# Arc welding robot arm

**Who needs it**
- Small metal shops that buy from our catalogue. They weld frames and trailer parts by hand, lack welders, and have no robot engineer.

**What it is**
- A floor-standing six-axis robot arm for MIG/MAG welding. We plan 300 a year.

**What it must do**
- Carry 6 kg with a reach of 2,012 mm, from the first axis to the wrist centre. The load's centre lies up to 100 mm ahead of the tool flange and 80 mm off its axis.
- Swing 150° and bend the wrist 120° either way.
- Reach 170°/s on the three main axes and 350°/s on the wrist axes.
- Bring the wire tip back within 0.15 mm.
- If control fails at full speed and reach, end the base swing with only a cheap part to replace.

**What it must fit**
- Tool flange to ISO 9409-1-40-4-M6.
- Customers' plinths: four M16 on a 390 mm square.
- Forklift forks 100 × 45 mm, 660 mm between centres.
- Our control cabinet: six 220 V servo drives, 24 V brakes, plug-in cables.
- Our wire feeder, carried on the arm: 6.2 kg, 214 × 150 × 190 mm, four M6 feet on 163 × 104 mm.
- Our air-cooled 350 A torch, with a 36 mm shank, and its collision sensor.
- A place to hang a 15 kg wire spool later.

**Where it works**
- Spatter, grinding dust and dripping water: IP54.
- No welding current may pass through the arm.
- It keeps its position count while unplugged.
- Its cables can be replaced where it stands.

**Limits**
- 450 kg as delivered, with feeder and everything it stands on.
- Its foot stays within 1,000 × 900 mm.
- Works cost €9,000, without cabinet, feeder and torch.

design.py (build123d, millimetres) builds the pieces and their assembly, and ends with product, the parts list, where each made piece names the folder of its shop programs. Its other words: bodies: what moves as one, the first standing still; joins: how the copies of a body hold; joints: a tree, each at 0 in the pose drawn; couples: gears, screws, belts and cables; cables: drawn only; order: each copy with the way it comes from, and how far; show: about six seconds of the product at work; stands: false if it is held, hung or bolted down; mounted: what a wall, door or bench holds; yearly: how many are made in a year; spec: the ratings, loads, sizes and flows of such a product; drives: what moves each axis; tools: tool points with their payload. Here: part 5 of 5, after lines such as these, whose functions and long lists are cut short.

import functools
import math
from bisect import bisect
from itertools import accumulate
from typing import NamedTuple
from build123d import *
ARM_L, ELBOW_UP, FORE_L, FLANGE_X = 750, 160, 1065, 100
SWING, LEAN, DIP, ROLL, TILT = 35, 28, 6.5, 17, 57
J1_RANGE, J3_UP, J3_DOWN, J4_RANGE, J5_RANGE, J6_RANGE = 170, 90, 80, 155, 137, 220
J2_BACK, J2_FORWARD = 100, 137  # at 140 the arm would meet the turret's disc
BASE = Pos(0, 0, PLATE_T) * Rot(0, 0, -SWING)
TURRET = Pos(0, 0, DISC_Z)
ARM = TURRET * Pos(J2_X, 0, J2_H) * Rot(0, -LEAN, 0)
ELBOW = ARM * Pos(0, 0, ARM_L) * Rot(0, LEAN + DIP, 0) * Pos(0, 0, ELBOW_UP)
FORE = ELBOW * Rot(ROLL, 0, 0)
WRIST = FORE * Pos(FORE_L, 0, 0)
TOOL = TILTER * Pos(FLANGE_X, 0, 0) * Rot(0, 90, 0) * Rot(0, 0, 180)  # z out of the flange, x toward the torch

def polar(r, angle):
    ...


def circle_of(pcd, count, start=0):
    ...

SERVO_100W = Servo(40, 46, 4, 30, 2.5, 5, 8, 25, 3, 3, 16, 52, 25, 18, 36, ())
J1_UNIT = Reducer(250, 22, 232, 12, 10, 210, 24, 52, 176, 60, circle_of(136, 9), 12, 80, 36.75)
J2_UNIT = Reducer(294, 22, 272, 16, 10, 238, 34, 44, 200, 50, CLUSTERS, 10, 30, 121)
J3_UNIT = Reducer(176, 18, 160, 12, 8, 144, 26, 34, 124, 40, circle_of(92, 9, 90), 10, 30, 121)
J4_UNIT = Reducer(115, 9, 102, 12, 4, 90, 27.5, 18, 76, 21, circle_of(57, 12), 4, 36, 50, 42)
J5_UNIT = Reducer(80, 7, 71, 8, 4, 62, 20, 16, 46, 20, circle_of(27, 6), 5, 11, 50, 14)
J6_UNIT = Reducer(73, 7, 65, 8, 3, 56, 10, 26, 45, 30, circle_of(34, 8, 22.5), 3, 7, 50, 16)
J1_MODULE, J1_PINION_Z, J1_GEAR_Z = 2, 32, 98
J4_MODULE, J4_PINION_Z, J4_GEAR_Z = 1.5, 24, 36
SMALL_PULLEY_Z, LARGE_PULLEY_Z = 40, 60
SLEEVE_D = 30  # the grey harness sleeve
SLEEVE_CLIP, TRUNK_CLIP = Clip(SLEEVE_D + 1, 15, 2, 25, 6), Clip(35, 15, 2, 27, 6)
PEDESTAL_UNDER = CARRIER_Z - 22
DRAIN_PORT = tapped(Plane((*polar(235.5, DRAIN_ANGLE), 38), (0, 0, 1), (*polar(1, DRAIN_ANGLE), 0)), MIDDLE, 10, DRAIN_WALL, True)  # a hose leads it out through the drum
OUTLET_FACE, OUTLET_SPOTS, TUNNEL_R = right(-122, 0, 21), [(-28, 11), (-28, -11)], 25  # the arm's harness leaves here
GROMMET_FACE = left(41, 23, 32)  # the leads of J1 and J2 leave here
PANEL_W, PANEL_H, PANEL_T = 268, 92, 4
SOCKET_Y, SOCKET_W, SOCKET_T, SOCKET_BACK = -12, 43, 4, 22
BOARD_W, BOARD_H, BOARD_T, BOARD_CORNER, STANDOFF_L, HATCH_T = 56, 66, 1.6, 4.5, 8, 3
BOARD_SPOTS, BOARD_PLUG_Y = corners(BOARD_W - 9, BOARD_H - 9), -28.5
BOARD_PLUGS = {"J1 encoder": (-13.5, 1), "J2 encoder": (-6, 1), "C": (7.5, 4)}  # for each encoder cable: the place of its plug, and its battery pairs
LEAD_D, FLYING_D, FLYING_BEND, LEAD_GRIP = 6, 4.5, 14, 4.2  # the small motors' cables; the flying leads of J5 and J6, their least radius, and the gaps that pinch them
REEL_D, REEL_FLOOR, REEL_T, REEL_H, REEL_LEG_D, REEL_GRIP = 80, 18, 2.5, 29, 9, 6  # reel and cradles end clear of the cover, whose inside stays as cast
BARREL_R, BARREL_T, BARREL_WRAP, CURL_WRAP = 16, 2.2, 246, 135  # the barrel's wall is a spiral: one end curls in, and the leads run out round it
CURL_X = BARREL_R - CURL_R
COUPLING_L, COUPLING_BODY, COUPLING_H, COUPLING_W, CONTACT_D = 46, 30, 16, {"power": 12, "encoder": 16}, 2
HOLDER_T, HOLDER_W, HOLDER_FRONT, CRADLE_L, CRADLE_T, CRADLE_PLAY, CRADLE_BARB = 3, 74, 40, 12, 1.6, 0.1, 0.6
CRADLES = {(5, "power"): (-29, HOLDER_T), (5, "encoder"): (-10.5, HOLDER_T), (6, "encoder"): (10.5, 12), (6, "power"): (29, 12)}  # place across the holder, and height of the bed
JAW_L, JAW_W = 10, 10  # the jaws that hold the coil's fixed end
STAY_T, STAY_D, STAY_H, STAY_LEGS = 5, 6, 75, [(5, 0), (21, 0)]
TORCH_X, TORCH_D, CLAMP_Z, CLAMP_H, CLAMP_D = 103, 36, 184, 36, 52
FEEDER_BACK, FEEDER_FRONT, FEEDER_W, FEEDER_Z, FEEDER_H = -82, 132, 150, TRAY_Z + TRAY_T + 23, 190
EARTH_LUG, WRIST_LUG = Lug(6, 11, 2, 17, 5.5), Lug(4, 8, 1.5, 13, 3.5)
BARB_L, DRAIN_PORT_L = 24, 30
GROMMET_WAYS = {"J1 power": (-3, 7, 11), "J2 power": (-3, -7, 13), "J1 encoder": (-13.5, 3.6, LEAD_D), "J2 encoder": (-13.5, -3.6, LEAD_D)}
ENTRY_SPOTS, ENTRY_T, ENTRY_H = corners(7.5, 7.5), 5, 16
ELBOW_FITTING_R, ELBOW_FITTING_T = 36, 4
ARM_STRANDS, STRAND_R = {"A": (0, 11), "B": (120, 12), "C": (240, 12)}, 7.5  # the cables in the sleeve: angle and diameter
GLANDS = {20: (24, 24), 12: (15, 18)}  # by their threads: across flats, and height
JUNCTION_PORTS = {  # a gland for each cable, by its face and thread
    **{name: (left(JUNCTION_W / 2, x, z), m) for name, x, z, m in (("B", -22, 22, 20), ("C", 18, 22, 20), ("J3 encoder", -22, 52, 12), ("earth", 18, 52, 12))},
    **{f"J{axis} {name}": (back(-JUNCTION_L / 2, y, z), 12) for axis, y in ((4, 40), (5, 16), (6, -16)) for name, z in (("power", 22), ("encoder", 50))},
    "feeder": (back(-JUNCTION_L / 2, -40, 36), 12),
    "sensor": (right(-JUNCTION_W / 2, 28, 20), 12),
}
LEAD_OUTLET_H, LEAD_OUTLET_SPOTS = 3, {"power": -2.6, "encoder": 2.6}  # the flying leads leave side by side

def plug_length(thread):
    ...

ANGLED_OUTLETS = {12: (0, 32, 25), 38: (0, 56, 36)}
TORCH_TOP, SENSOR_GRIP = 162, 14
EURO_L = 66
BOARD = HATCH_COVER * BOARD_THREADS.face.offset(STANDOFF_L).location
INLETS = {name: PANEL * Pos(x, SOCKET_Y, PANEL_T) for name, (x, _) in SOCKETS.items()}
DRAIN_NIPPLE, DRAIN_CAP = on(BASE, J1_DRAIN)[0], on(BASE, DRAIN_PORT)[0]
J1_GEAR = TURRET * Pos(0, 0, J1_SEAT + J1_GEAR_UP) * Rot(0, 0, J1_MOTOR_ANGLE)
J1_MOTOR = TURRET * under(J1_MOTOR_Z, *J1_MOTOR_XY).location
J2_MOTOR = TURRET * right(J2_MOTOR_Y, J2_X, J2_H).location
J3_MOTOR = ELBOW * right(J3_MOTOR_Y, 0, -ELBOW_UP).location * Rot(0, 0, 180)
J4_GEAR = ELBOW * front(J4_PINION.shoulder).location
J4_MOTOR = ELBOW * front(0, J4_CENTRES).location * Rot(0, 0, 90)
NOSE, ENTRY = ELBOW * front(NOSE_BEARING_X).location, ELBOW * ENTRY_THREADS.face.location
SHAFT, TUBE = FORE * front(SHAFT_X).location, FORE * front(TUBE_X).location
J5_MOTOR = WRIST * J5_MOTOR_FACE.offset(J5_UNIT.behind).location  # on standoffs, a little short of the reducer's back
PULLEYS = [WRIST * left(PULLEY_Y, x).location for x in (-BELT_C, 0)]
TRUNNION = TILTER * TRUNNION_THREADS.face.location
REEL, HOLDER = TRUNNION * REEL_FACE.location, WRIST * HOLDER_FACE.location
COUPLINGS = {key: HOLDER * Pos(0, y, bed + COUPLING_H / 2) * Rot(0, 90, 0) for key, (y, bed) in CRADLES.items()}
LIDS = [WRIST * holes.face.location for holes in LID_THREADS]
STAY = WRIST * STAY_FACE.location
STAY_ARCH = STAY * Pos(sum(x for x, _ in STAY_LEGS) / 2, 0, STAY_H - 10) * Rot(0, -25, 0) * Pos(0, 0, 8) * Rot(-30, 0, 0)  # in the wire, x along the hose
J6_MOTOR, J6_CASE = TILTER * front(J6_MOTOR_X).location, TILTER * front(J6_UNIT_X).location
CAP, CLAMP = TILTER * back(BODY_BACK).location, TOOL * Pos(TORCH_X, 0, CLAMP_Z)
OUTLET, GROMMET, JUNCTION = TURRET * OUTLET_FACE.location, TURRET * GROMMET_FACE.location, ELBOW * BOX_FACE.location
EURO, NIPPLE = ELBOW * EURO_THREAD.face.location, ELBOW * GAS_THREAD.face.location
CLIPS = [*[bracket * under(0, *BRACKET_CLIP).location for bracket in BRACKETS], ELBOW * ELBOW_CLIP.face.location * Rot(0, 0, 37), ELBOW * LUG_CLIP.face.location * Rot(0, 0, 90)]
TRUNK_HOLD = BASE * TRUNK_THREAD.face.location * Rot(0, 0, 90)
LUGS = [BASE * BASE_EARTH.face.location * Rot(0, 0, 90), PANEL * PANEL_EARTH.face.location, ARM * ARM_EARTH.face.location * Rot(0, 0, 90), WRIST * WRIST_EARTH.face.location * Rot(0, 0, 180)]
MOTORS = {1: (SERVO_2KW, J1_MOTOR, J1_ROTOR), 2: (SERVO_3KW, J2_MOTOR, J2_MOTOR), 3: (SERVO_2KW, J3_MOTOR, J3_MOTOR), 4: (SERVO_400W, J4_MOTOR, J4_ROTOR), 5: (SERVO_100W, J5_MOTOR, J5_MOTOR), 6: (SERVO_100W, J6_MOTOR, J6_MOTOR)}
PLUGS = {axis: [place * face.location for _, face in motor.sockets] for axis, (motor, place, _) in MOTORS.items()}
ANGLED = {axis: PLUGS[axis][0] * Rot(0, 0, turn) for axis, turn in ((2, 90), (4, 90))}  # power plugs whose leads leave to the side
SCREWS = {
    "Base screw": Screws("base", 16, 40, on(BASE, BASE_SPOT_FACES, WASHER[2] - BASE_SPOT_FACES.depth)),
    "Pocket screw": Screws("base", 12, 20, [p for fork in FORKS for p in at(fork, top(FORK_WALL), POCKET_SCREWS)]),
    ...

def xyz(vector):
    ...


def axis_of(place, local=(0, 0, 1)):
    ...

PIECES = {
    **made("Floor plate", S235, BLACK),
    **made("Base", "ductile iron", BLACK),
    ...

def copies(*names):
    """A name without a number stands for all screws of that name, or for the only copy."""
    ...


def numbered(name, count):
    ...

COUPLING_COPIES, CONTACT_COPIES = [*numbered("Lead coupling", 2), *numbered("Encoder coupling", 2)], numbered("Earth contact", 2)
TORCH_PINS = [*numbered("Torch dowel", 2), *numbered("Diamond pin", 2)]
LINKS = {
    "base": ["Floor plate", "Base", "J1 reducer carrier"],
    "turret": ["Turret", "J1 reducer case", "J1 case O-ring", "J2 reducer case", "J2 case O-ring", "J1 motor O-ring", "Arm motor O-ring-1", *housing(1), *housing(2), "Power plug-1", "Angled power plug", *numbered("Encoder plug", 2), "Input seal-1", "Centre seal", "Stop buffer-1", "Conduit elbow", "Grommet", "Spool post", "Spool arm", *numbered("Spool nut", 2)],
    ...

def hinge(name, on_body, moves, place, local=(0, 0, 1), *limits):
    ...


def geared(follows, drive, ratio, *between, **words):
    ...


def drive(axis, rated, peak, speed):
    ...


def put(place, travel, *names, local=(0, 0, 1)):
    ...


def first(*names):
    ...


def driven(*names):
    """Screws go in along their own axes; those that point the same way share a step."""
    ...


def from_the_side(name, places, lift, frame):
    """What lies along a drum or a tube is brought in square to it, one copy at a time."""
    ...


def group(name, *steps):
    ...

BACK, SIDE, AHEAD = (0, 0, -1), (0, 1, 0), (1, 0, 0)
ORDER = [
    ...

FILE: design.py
    group(
        "wrist",
        first("Wrist housing"),
        put(WRIST, 150, "Tilting body", local=AHEAD),
        put(J5_MOTOR, 50, "@J5 reducer"),
        *driven("J5 case screw", "J5 output screw"),
        put(J6_MOTOR, 110, "J6 motor O-ring", local=BACK),
        put(J6_MOTOR, 170, "@J6 motor", local=BACK),
        *driven("J6 motor screw"),
        put(TRUNNION, 50, "@trunnion"),
        *driven("Trunnion screw"),
        put(REEL, 40, "Lead reel"),
        put(HOLDER, 40, "Coupling holder", "Wrist earth lug"),
        *driven("Reel screw", "Holder screw", "Wrist earth screw"),
        put(CAP, 100, "@cap"),
        *driven("Cap screw"),
        put(J6_MOTOR, 60, "J6 wave generator"),
        *driven("J6 end screw"),
        put(J6_CASE, 60, "@J6 reducer"),
        *driven("J6 case screw", "J6 grease plug"),
        put(TOOL, 20, "Tool flange"),
        *driven("Flange screw"),
        put(J5_MOTOR, 40, *numbered("Motor standoff", 4)),
        put(J5_MOTOR, 130, "@J5 motor"),
        put(HOLDER, 40, *COUPLING_COPIES, *CONTACT_COPIES),
        {"put": ["Belt-1"], "in_place": "wound"},  # it is slipped over the pulleys with the motor slid forward, then tightened
        *driven("Motor plate screw"),
        *[put(lid, 50, name) for lid, names in zip(LIDS, (("Wrist gasket-1", "Wrist cover"), ("Wrist gasket-2", "Belt cover"))) for name in names],
        *driven("Wrist cover screw"),
        put(STAY, 20, "@stay"),
        *driven("Stay screw"),
    ),
    put(TUBE, 30, "@wrist"),
    *from_the_side("Wrist screw", SCREWS["Wrist screw"].places, 35, TUBE),
    put(TOOL, 30, "Tool dowel"),
    put(TOOL, 30, "Sensor adapter"),
    *driven("Adapter screw"),
    put(TOOL, 20, "Insulating disc"),
    *driven("Insulator screw"),
    put(TOOL, 20, "Collision sensor", "Sensor stem"),
    *driven("Sensor screw"),
    group("torch holder", first("Torch arm"), put(TOOL, 20, "Torch dowel-1", "Diamond pin-1", local=BACK), put(TOOL, 20, "Torch dowel-2", "Diamond pin-2"), put(TOOL, 20, "Torch clamp"), *driven("Clamp foot screw")),
    put(TOOL, 20, "@torch holder"),
    *driven("Torch arm screw"),
    put(TOOL, 80, "Torch", "Gas nozzle"),
    *driven("Clamp screw", "Clamp set screw"),
    put(ELBOW, 30, "Feeder plate"),
    *driven("Feeder plate screw"),
    group("feeder", first("Wire feeder"), put(EURO, 20, "Euro connector", "Gas nipple"), put(ELBOW, 30, *numbered("Feeder foot", 4), local=BACK), put(ELBOW, 30, "Feeder tray", local=BACK), *driven("Foot screw")),
    put(ELBOW, 40, "@feeder"),
    *driven("Tray screw"),
    {"put": ["Hose strap-1"], "in_place": "tied"},
]


# ---------------------------------------------------------------- cables
def way(body, frame, *points):
    """Points (x, y, z) on a link, with a direction after them where it is bound."""
    return [(body, (frame * Pos(p[:3])).position, Vector(axis_of(frame, p[3:])) if p[3:] else None) for p in points]


def aimed(points):
    """Gives each free point the direction that bends the cable least."""
    runs = [(b[1] - a[1]).normalized() for a, b in zip(points, points[1:])]
    return [(body, p, (d or a + b).normalized()) for (body, p, d), a, b in zip(points, runs[:1] + runs, runs + runs[-1:])]


def bent(radius, *ways):
    """Straight runs and arcs of one radius, from a bound point, round the free ones as corners, to a bound point."""
    (body, start, out), *middle, (_, end, into) = sum(ways, [])
    turn = lambda u, v: math.atan2(u.cross(v).length, u.dot(v))
    spots, points = [start, start, *[p for _, p, _ in middle], end, end], [(body, start, out.normalized())]
    for _ in range(20):  # the first and the last corner lie as far along the ends' directions as their arcs need
        spots[1] = start + out.normalized() * radius * math.tan(turn(out, spots[2] - spots[1]) / 2)
        spots[-2] = end - into.normalized() * radius * math.tan(turn(spots[-2] - spots[-3], into) / 2)
    runs = [d.normalized() for d in (out, *[b - a for a, b in zip(spots[1:-2], spots[2:-1])], into)]
    for corner, u, v in zip(spots[1:], runs, runs[1:]):
        if (angle := turn(u, v)) > 0.02:
            inward, steps = (v - u * u.dot(v)).normalized(), math.ceil(angle / 0.4)
            centre = corner + (inward - u * math.tan(angle / 2)) * radius
            for a in (angle * k / steps for k in range(steps + 1)):
                points.append((body, centre + (u * math.sin(a) - inward * math.cos(a)) * radius, u * math.cos(a) + inward * math.sin(a)))
    points.append((body, end, into.normalized()))
    return [point for before, point in zip([None, *points], points) if not before or (point[1] - before[1]).length > 0.3]


def beside(points, r, angle, side=(-0.2, 1, 0)):
    """One strand of a bundle, r off its middle; the angle counts from side."""
    side, strand = Vector(side), []
    for body, p, d in aimed(points):
        side = (side - d * side.dot(d)).normalized()
        u, v = polar(r, angle)
        strand.append((body, p + side * u + d.cross(side) * v, d))
    return strand


def cable(d, finish, *ways):
    return {"d": d, "finish": finish, "through": [[body, xyz(p), xyz(heading)] for body, p, heading in aimed(sum(ways, []))]}


def from_socket(name, x, y, heading=-1):
    return way("base", INLETS[name], (x, y, -PANEL_T - SOCKET_BACK, 0, 0, heading))


def from_box(port, heading=1):
    face, m = JUNCTION_PORTS[port]
    return way("elbow", JUNCTION * face.location, (0, 0, GLANDS[m][1], 0, 0, heading))


def to_plug(body, axis, k=0):
    thread = MOTORS[axis][0].plugs[k]
    if k == 0 and axis in ANGLED:
        return way(body, ANGLED[axis], (*ANGLED_OUTLETS[thread], 0, -1, 0))
    return way(body, PLUGS[axis][k], (0, 0, plug_length(thread), 0, 0, -1))


def from_lug(body, k, size=EARTH_LUG):
    return way(body, LUGS[k], (*size.mouth, 1, 0, 0))


def through_clip(body, place, size, *ys):
    return way(body, place, *[(-size.reach, y, size.up, 0, math.copysign(1, ys[-1] - ys[0]), 0) for y in ys])


BEND = 3.2  # the least radius of a cable that lies still, in diameters
TRUNK_D, TRUNK_BEND, TRUNK_Z = 36, 80, 18.5
TRUNK = [  # from the clip through the hub's arch, in a slack loop on the floor plate, and up the centre tube: J1 twists nearly a metre of it, by less than 180 degrees a metre
    *through_clip("base", TRUNK_HOLD, TRUNK_CLIP, 14, -14)[:1],
    *bent(TRUNK_BEND, through_clip("base", TRUNK_HOLD, TRUNK_CLIP, 14, -14)[1:], way("base", BASE, *[(x, y, TRUNK_Z) for x, y in ((40, -80), (198, -80), (198, 102), (80, 102), (0, 0))], (0, 0, PEDESTAL_UNDER - 2, 0, 0, 1))),
]
TRUNK_STRANDS = {"J2 power": (11, 56), "J1 power": (11, 128), "A": (11, 200), "B": (11, 272), "C": (11, 344), "J2 encoder": (0, 0), "J1 encoder": (14.5, 92)}
STARTS = {"A": ("Power", -38), "J1 power": ("Power", -18), "B": ("Power", 6), "J2 power": ("Power", 28), "C": ("Encoder", -16), "J2 encoder": ("Encoder", 2), "J1 encoder": ("Encoder", 16)}
BATTERY_WAY = bent(17, way("base", BASE, (-258, 146, 68, 0, -1, 0), (-258, 96, 70), (-258, 54, 78), (-216, 54, 78), (-216, 90, 76), (-252, 90, 70), (-251, 70, 67, 0.1, -1, -0.15)))
RISERS, RISER_Z = {"J1 power": (15, 1), "J2 power": (15, -11), "J1 encoder": (6, 15.5), "J2 encoder": (6.5, 9), "arm": (-11, 5)}, -36  # where the cables rise into the hood
SHOULDER_LOOP = [  # 355 free between fitting and clip, which are 305 apart at most
    *way("turret", OUTLET, (ELBOW_FITTING_R + 4, 0, ELBOW_FITTING_R + ELBOW_FITTING_T, 1, 0, 0)),
    *way("turret", TURRET, (62, -161, 23), (85, -156, 32), (130, -149, 59), (174, -168, 87)),
    *way("lower arm", ARM, (-9, -186, -33), (7, -187, 3), (8, -167, 45), (2, -143, 81)),
    *through_clip("lower arm", CLIPS[0], SLEEVE_CLIP, 8, -8),
]
IN_THE_ARM = way("lower arm", ARM, (0, -126, 146, 0, 1, 2), (0, -110, 215, 0, 0, 1), (0, -110, 580, 0, 0, 1), (0, -126, 644, 0, -3, 5))
ELBOW_LOOP = [  # it crosses under the elbow's nose, behind the J3 buffer's face
    *through_clip("lower arm", CLIPS[1], SLEEVE_CLIP, -8, 4),
    *way("lower arm", ARM, (-9, -139, 708, -1, 0, 2), (-22, -141, 746)),
    *way("elbow", ELBOW, (-27, -144, -124), (10, -143, -66), (70, -128, -32), (118, -110, -28)),
    *through_clip("elbow", CLIPS[2], SLEEVE_CLIP, 4, -4)[:1],
    *bent(42, through_clip("elbow", CLIPS[2], SLEEVE_CLIP, 4, -4)[1:], through_clip("elbow", CLIPS[3], SLEEVE_CLIP, 0, -4)[:1]),
    *bent(50, through_clip("elbow", CLIPS[3], SLEEVE_CLIP, 0, -4)[1:], way("elbow", ELBOW, (198, 25, -130, 0.1, 1, -0.4))),
]
IN_THE_HOOD = bent(46, way("turret", TURRET, (*RISERS["arm"], RISER_Z, 0, 0, 1), (*RISERS["arm"], OUTLET_FACE.origin.Z)), way("turret", OUTLET, (0, 0, -66, 0, 0, 1)))
IN_THE_FITTING = way("turret", OUTLET, *[(ELBOW_FITTING_R * (1 - c), 0, ELBOW_FITTING_T + ELBOW_FITTING_R * s, s, 0, c) for c, s in circle_of(2, 12)[:3]])
ARM_WAY = IN_THE_HOOD + IN_THE_FITTING + SHOULDER_LOOP[:-1] + IN_THE_ARM + ELBOW_LOOP[1:]
HOSE_CUFF_L = 40  # the hose ends in a stiff cuff at the Euro connector
HOSE_WAY = [
    *way("elbow", EURO, (0, 0, EURO_L, 0, 0, 1)),
    *way("elbow", Pos(0, 0, 0), (229, 0, 1434), (321, 0, 1388)),
    *way("forearm", Pos(0, 0, 0), (413, 0, 1336), (503, 4, 1299), (620, 14, 1285), (720, 17, 1302)),
    *way("forearm", STAY_ARCH, (0, 0, (STAY_D + TORCH_D) / 2 + 0.2, 1, 0, 0)),
    *way("forearm", Pos(0, 0, 0), (862, 3, 1351), (926, 0, 1366), (1004, 4, 1354)),
    *way("tilting body", Pos(0, 0, 0), (1062, 10, 1309), (1092, 19, 1232), (1097, 28, 1151)),
    *way("flange", TOOL, (TORCH_X, 0, TORCH_TOP, 0, 0, 1)),
]
# The J6 leads wind and unwind on the reel like a clock spring. Each has 530 between barrel and jaws: at the end of J5's range the coil is 40 degrees short of wound tight
COILS = {"encoder": (2.5, 990, 39), "power": (7.5, 960, 39)}  # height over the reel's floor, wrap, and outer radius
CURL_LAY, RUN_INS = 142, {"encoder": [(3, -2, -9), (-14, 20, 10)], "power": [(10, 7, -11), (0, 12, 11)]}  # their wrap round the barrel's curl, and corners on the way up from the motor
CORD_BLACK, SLEEVE_GREY, EARTH_GREEN = "black rubber", "#a9a29d rubber", "#8fb021 rubber"


def fanned(name, socket, x):
    """From a socket to the trunk's clip."""
    return bent(45, from_socket(socket, x, 0), beside(TRUNK, *TRUNK_STRANDS[name])[:1])


def up_the_trunk(name):
    return fanned(name, *STARTS[name]) + beside(TRUNK, *TRUNK_STRANDS[name])[1:]


def arm_cable(name, points, end):
    angle, d = ARM_STRANDS[name]
    strand = beside(ARM_WAY, STRAND_R, angle)
    return cable(d, CORD_BLACK, up_the_trunk(name), strand[:-1], bent(BEND * d, strand[-1:], way("elbow", ELBOW, *points), end))

def turret_cable(name, points, end):
    x, y, d = GROMMET_WAYS[name]
    rising = way("turret", TURRET, (*RISERS[name], RISER_Z, 0, 0, 1), (*RISERS[name], GROMMET_FACE.origin.Z - y))
    in_the_bush, outside = (way("turret", GROMMET, (x, y, z, 0, 0, 1)) for z in (1, 12))
    return cable(d, CORD_BLACK, up_the_trunk(name), bent(BEND * d, rising, in_the_bush), bent(BEND * d, outside, way("turret", TURRET, *points), end))


def breakout(name, along):
    """The moulded branch behind the socket, where the battery pairs join an encoder cable on their way to the encoders."""
    fan = fanned(name, *STARTS[name])
    (body, a, d), _ = max(zip(fan, fan[1:]), key=lambda run: (run[1][1] - run[0][1]).length)
    return [(body, a + d * s, d) for s in (along, along + 14)]


def battery_lead(name, angle, along):
    """The lead and its branch. A spare turn lets the cover come off and the connector plate draw out."""
    (x, pairs), branch, strand = BOARD_PLUGS[name], breakout(name, along), beside(BATTERY_WAY, 2.4, angle, (0, 0, 1))
    d, main = (3, LEAD_D) if pairs == 1 else (4.5, ARM_STRANDS[name][1])
    plug, behind_the_cells = way("base", BOARD, (x, BOARD_PLUG_Y, BOARD_T, 0, 0, 1)), way("base", BOARD, (x, BOARD_PLUG_Y, 27), (x, 18, 27))
    lead = cable(d, CORD_BLACK, bent(BEND * d, plug, behind_the_cells, strand[:1]), strand[1:-1], bent(BEND * d, strand[-1:], branch[:1]), branch[1:])
    return lead, cable(main + d, CORD_BLACK, branch)


def wrist_cable(axis, kind, k, points):
    y, z = ENTRY_SPOTS[k]
    under_the_motor = way("elbow", ELBOW, (-21 - y, 112 + z, -39 + 2 * y + z), (-21 - y, y, -47 + z), (-68 + z, y, -47 + z), (-68 + z, y, -z))
    to_j4 = bent(BEND * LEAD_D, from_box(f"J{axis} {kind}"), under_the_motor, way("elbow", ENTRY, (y, z, ENTRY_H, 0, 0, -1)))
    through_j4 = way("forearm", FORE, (110, y, -z, 1, 0, 0), (400, 3 * y, -14 - z))
    to_the_cheek = bent(BEND * LEAD_D, way("forearm", FORE, (700, 3 * y, -8 - z, 1, 0, 0)), way("forearm", WRIST, *points), to_coupling(axis, kind, -1))
    return cable(LEAD_D, CORD_BLACK, to_j4, through_j4, to_the_cheek)


def to_coupling(axis, kind, end):
    return way("forearm", COUPLINGS[axis, kind], (0, 0, end * COUPLING_L / 2, 0, 0, -end))


def from_motor(body, axis, kind):
    return way(body, MOTORS[axis][1] * SERVO_100W.outlet.location, (LEAD_OUTLET_SPOTS[kind], 0, LEAD_OUTLET_H, 0, 0, 1))


def j5_lead(kind, through_the_window, back_at, turn_at):
    """From the motor through the near cheek's window, over the cradles, and round into its coupling."""
    (y, bed), over = CRADLES[5, kind], 28.5
    turn = way("forearm", HOLDER, (turn_at, back_at, over), (turn_at, y, bed + COUPLING_H / 2))
    return cable(FLYING_D, CORD_BLACK, bent(FLYING_BEND, from_motor("forearm", 5, kind), way("forearm", WRIST, *through_the_window), way("forearm", HOLDER, (-30, back_at, over)), turn, to_coupling(5, kind, 1)))


def j6_lead(kind):
    """From the motor through the trunnion, out round the barrel's curl, round the coil, and through the holder's jaws."""
    (height, wrap, outer), (y, bed) = COILS[kind], CRADLES[6, kind]
    z, root = REEL_FLOOR + height, BARREL_R + FLYING_D / 2
    curled = way("tilting body", REEL, *[(CURL_X + u, v, z, -v, u, 0) for u, v in (polar(FLYING_BEND, CURL_LAY * k / 7) for k in range(-7, 1))])
    coil = way("forearm", REEL, *[(*polar(root + (outer - root) * (a - 30) / (wrap - 30), a), z, *polar(1, a + 88), 0) for a in range(30, wrap + 1, 30)])
    jaws = way("forearm", HOLDER, (HOLDER_FRONT, y, bed + COUPLING_H / 2, -1, 0, 0))
    rising = bent(FLYING_BEND, from_motor("tilting body", 6, kind), way("tilting body", REEL, *RUN_INS[kind]), curled[:1])
    return cable(FLYING_D, CORD_BLACK, rising, curled[1:], coil[:-1], bent(FLYING_BEND + 2, coil[-1:], jaws), to_coupling(6, kind, 1))


def jaw_ties(kind):
    """A cable tie on each side of the jaws keeps a J6 lead from creeping through them."""
    y, bed = CRADLES[6, kind]
    return [cable(FLYING_D + 2, CORD_BLACK, way("forearm", HOLDER, *[(x + s, y, bed + COUPLING_H / 2) for s in (-1.25, 1.25)])) for x in (HOLDER_FRONT + 1.5, HOLDER_FRONT - JAW_L - 1.5)]


def sleeve_ties(loop, *ks):
    """Cable ties round a sleeve."""
    return [cable(SLEEVE_D + 2, CORD_BLACK, [(body, p + d * s, d) for s in (-2.5, 2.5)]) for body, p, d in (aimed(loop)[k] for k in ks)]


# Electrics. The cabinet (three-phase 380 V, 3.8 kVA) holds six servo drives, the brake relays, the 24 V supply and the stop circuit,
# whose buttons cut the drives' power and drop all brakes. A breaker guards the supply, and each drive trips on its motor's overload.
# The cabinet's cables end at the two sockets on the base.
#   Rail            source                 load
#   220 V AC        drives 1 to 6          J1 and J3 9 A (27 peak), J2 13 A (39), J4 2.6 A (7.8), J5 and J6 0.9 A (2.8)
#   24 V DC, 5 A    cabinet, brake relays  brakes J1 to J3 0.8 A each, J4 0.3 A, J5 and J6 0.25 A; collision sensor 20 mA
#   24 V DC, 5 A    welding source         feeder motor 3.5 A and gas valve 0.3 A
#   5 V DC, 1 A     drives' encoder ports  six encoders, 0.1 A each
#   3.6 V DC, 1 mA  battery board, fused   the encoders' turn counters while the cabinet is off
#   Socket          poles                  used for
#   power           9 x 40 A, 12 x 10 A    phases and brakes of J1 to J3, one module an axis; earth on the frame
#                   12 x 10 A, 17 x 10 A   nine phases of J4 to J6; their brakes 6, feeder and valve 4
#   encoder         50                     six encoders' data and 5 V 24, their shields 6, collision sensor 2
#   Cable           from                   to
#   J1 power, A     power socket           motor, brake and earth of J1 and of J3: 4 x 2.5 + 2 x 0.5 mm2, on plugs of 46 A
#   J2 power        power socket           motor, brake and earth: 4 x 4 + 2 x 0.5 mm2, on a plug of 46 A
#   J1, J2 encoder  encoder socket         encoder: three shielded pairs, for data, 5 V and battery
#   B               power socket           distribution box, then motors and brakes of J4 to J6, the feeder and its valve
#   C               encoder socket         distribution box, then the encoders of J3 to J6 and the collision sensor (a stop input): 13 pairs
#   Battery leads   battery board          a pair each into J1 encoder and J2 encoder, four pairs into C, at moulded branches behind the socket.
#                                          No battery pair touches a socket, so the counts hold while the cabinet's cables are off.
#   J4, J5, J6      distribution box       a power and an encoder cable each. Those of J5 and J6 are drawn in from the wrist, through the hollow
#                                          J4 drive; they end in the couplings under the near cheek's cover, where the motors' own leads plug in.
#   Earth           power socket, box      lugs on bare faces of base, connector plate, lower arm and wrist housing; the other links through their motors
# The harness is made up beforehand. Its modules unclip from the sockets' frames and are drawn down through hood and centre tube,
# and the slit bush and split fittings close round it; so it is changed on the installed robot. Trunk, earth lead and battery leads
# have the slack for the connector plate to draw out by 200. The cells are changed under their own cover, one at a time.
# Welding current, gas and wire come to the feeder's back from the welding source, which is left out with its leads. From the feeder
# they run in the torch hose to contact tip and nozzle; the insulating disc keeps the torch's potential off the wrist.
CABLES = [
    arm_cable("A", [(212, 72, -150), (200, 116, -160)], to_plug("elbow", 3)),
    arm_cable("B", [(186, 66, -150), (124, 100, -140)], from_box("B", -1)),
    arm_cable("C", [(182, 66, -130), (146, 106, -122)], from_box("C", -1)),
    turret_cable("J1 power", [(26, 222, 25), (-270, 200, 58)], to_plug("turret", 1)),
    turret_cable("J1 encoder", [(14, 212, 30), (-130, 205, 40), (-214, 150, 130)], to_plug("turret", 1, 1)),
    turret_cable("J2 power", [(24, 110, 42)], to_plug("turret", 2)),
    turret_cable("J2 encoder", [(14, 120, 38), (40, 200, 50), (32, 264, 122)], to_plug("turret", 2, 1)),
    *battery_lead("J1 encoder", 240, 45),
    *battery_lead("J2 encoder", 120, 28),
    *battery_lead("C", 0, 30),
    cable(TRUNK_D, SLEEVE_GREY, TRUNK[1:]),
    cable(4, EARTH_GREEN, bent(20, from_lug("base", 0), way("base", BASE, (-185, -50, 92), (-120, -35, 90), (-120, 45, 88), (-215, 45, 80), (-215, -88, 76)), from_socket("Power", -50, -10, 1))),  # its loop lets the connector plate draw out
    cable(4, EARTH_GREEN, bent(BEND * 4, from_lug("base", 1), way("base", BASE, (-256, -66, 30)), from_socket("Power", -50, 8, 1))),
    cable(4, EARTH_GREEN, from_lug("lower arm", 2), way("lower arm", ARM, (2, -92, 697), (8, -106, 684), (12, -106, 660), (10, -118, 646)), beside(ARM_WAY[: 1 - len(ELBOW_LOOP)] + ELBOW_LOOP, 11.5, 60)[-len(ELBOW_LOOP) :], way("elbow", ELBOW, (196, 90, -128), (152, 136, -104)), from_box("earth", -1)),
    cable(8, "clear", bent(40, way("base", DRAIN_NIPPLE, (0, 0, BARB_L, 0, 0, 1)), way("base", BASE, (*polar(41, 135), DRAIN_PORT.face.origin.Z)), way("base", DRAIN_CAP, (0, 0, -DRAIN_PORT_L, 0, 0, 1)))),  # J1's drain hose
    cable(SLEEVE_D, SLEEVE_GREY, SHOULDER_LOOP),
    cable(SLEEVE_D, SLEEVE_GREY, ELBOW_LOOP),
    *sleeve_ties(SHOULDER_LOOP, 1, 2, 8),
    *sleeve_ties(ELBOW_LOOP, 2, 4),
    cable(LEAD_D, CORD_BLACK, from_box("J3 encoder"), way("elbow", ELBOW, (112, 172, -106), (148, 216, -132)), to_plug("elbow", 3, 1)),
    cable(LEAD_D, CORD_BLACK, bent(30, from_box("J4 power"), way("elbow", ELBOW, (-46, 116, -55)), to_plug("elbow", 4))),
    cable(LEAD_D, CORD_BLACK, bent(22, from_box("J4 encoder"), way("elbow", ELBOW, (-60, 136, -56), (-110, 80, -98)), to_plug("elbow", 4, 1))),
    wrist_cable(5, "power", 2, [(-230, -10, -16), (-174, -16, -15), (-146, -58, -16)]),
    wrist_cable(5, "encoder", 1, [(-230, -18, -8), (-176, -24, -8)]),
    wrist_cable(6, "power", 3, [(-230, -10, 16), (-174, -16, 15), (-146, -62, 17)]),
    wrist_cable(6, "encoder", 0, [(-230, -18, 9), (-176, -24, 9)]),
    j5_lead("power", [(-172, 33, 2.6), (-172, -6, 2.6), (-158, -77.5, 0)], -6, 38),
    j5_lead("encoder", [(-172, 33, -2.6), (-172, -6, -2.6), (-156, -60, -4), (-148, -77.5, -26)], -33, 44),
    cable(2, EARTH_GREEN, bent(BEND * 2, from_lug("forearm", 3, WRIST_LUG), way("forearm", WRIST, (-144, -68, -31)), to_coupling(5, "power", -1))),
    j6_lead("power"),
    j6_lead("encoder"),
    *jaw_ties("power"),
    *jaw_ties("encoder"),
    cable(LEAD_D, CORD_BLACK, from_box("feeder"), way("elbow", ELBOW, (0, 122, 56), (-76, 104, 98), (-124, 66, 146), (FEEDER_BACK - 10, 30, 170, 1, 0, 0))),
    cable(TORCH_D, CORD_BLACK, HOSE_WAY),
    cable(TORCH_D + 3, "black plastic", way("elbow", EURO, (0, 0, EURO_L, 0, 0, 1), (0, 0, EURO_L + HOSE_CUFF_L, 0, 0, 1))),
    cable(5, CORD_BLACK, from_box("sensor"), way("elbow", ELBOW, (172, 112, 120), (196, 70, 170), (206, 30, 205)), beside(HOSE_WAY, 20.6, 0, (0.1, 1, 0.2))[1:-1], way("flange", TOOL, (96, -24, 140), (68, -22, 160), (30, -26, 128), (6, -42, 84), (0, -28, 62, 0, 1, 0))),
]
ACROSS, ALONG = (0, 1, 0), (1, 0, 0)

product = {
    "name": "Six-axis arc welding robot",
    "yearly": 300,
    "pieces": PIECES,
    "bodies": {body: copies(*names, *[name for name, s in SCREWS.items() if s.body == body]) for body, names in LINKS.items()},
    "joins": [  # each bearing is pressed on its shaft by the inner ring; the outer rings slide into their bores
        *[[*copies(a, b), "press"] for a, b in [
            ("Centre seal", "Turret"), ("Input seal-1", "Turret"), ("Input seal-2", "Elbow housing"), ("Guard seal", "Gear cover"), ("Nose seal", "Elbow housing"),
            ("Nose bearing inner ring", "J4 shaft"), ("Wrist bearing inner ring", "Trunnion"), ("Centre tube", "Base"), ("Guard tube", "J4 shaft"),
            ("Forearm dowel-1", "Forearm tube"), ("Forearm dowel-2", "Forearm tube"), ("Tool dowel", "Tool flange"), *[(pin, "Torch arm") for pin in TORCH_PINS],
            ("Stop sleeve", "Stop pin"), ("Grommet", "Turret"), ("Port cap", "Elbow housing"), *[(cap, "Lower arm") for cap in numbered("Core cap", 3)],
        ]],
        ["Hose stay-1", "Stay foot-1", "weld"],
        ["Hose strap-1", "Hose stay-1", "linked"],
        ["Torch-1", "Torch clamp-1", "clamp"],
        *[[coupling, "Coupling holder-1", "snap"] for coupling in COUPLING_COPIES],
    ],
    "joints": [
        hinge("J1", "base", "turret", TURRET, (0, 0, 1), -J1_RANGE - SWING, J1_RANGE - SWING),
        hinge("J2", "turret", "lower arm", ARM, ACROSS, LEAN - J2_BACK, LEAN + J2_FORWARD),
        hinge("J3", "lower arm", "elbow", ARM * Pos(0, 0, ARM_L), ACROSS, -J3_UP - LEAN - DIP, J3_DOWN - LEAN - DIP),
        hinge("J4", "elbow", "forearm", ELBOW, ALONG, -J4_RANGE - ROLL, J4_RANGE - ROLL),
        hinge("J5", "forearm", "tilting body", WRIST, ACROSS, -J5_RANGE - TILT, J5_RANGE - TILT),
        hinge("J6", "tilting body", "flange", TOOL, (0, 0, 1), -J6_RANGE, J6_RANGE),
        hinge("J1 gear", "turret", "J1 gear", J1_GEAR),
        hinge("J1 rotor", "turret", "J1 rotor", J1_MOTOR, BACK),
        hinge("J2 rotor", "turret", "J2 rotor", J2_MOTOR, BACK),
        hinge("J3 rotor", "elbow", "J3 rotor", J3_MOTOR, BACK),
        hinge("J4 gear", "elbow", "J4 gear", J4_GEAR),
        hinge("J4 rotor", "elbow", "J4 rotor", J4_MOTOR),
        hinge("J5 input", "forearm", "J5 input", PULLEYS[1]),
        hinge("J5 rotor", "forearm", "J5 rotor", PULLEYS[0]),
        hinge("J6 rotor", "tilting body", "J6 rotor", J6_MOTOR),
    ],
    "couples": [
        geared("J1 gear", "J1", -J1_UNIT.ratio, "J1 reducer input", "J1 reducer carrier", unit=True),
        geared("J1 rotor", "J1 gear", -J1_GEAR_Z / J1_PINION_Z, "J1 pinion", "J1 centre gear"),
        geared("J2 rotor", "J2", J2_UNIT.ratio, "J2 input gear", "J2 reducer carrier", unit=True),
        geared("J3 rotor", "J3", -J3_UNIT.ratio, "J3 input gear", "J3 reducer carrier", unit=True),
        geared("J4 gear", "J4", -J4_UNIT.ratio, "J4 wave generator", "J4 reducer output", unit=True),
        geared("J4 rotor", "J4 gear", -J4_GEAR_Z / J4_PINION_Z, "J4 pinion", "J4 gear"),
        geared("J5 input", "J5", -J5_UNIT.ratio, "J5 wave generator", "J5 reducer output", unit=True),
        geared("J5 rotor", "J5 input", LARGE_PULLEY_Z / SMALL_PULLEY_Z, "Small pulley", "Large pulley", belt="Belt-1"),
        geared("J6 rotor", "J6", -J6_UNIT.ratio, "J6 wave generator", "J6 reducer output", unit=True),
    ],
    # Rated: the motor's torque through its gearing, or what the reducer bears if that is less.
    "drives": [drive(1, 570, 1700, 190), drive(2, 980, 2900, 190), drive(3, 412, 1030, 190), drive(4, 39, 98, 400), drive(5, 16, 34, 400), drive(6, 7, 23, 700)],
    "tools": [{"on": "Tool flange-1", "at": xyz(TOOL.position), "payload_kg": 6}],
    "cables": CABLES,
    "order": ORDER,
    "show": [
        {"move": {"J1": -25, "J2": 22, "J3": -8, "J4": -ROLL, "J5": 8, "J6": -60}, "seconds": 1.2},
        {"move": {"J1": -25, "J2": 44, "J3": -12, "J4": -ROLL, "J5": -5, "J6": -110}, "seconds": 0.8},
        {"move": {"J1": 12, "J2": 44, "J3": -12, "J4": -ROLL, "J5": -5, "J6": 115}, "seconds": 2.2, "steady": True},
        {"move": {"J1": 30, "J2": 20, "J3": -22, "J4": 35, "J5": -15, "J6": 40}, "seconds": 0.9},
        {"move": {"J1": 0, "J2": 0, "J3": 0, "J4": 0, "J5": 0, "J6": 0}, "seconds": 1},
    ],
    "stands": False,
    "mounted": ["Floor plate-1"],
    "spec": {"grams": 402000, "ip": 54, "mates": [["Tool flange-1", "PCD 40"], ["Base-1", "holes 390"]]},
}
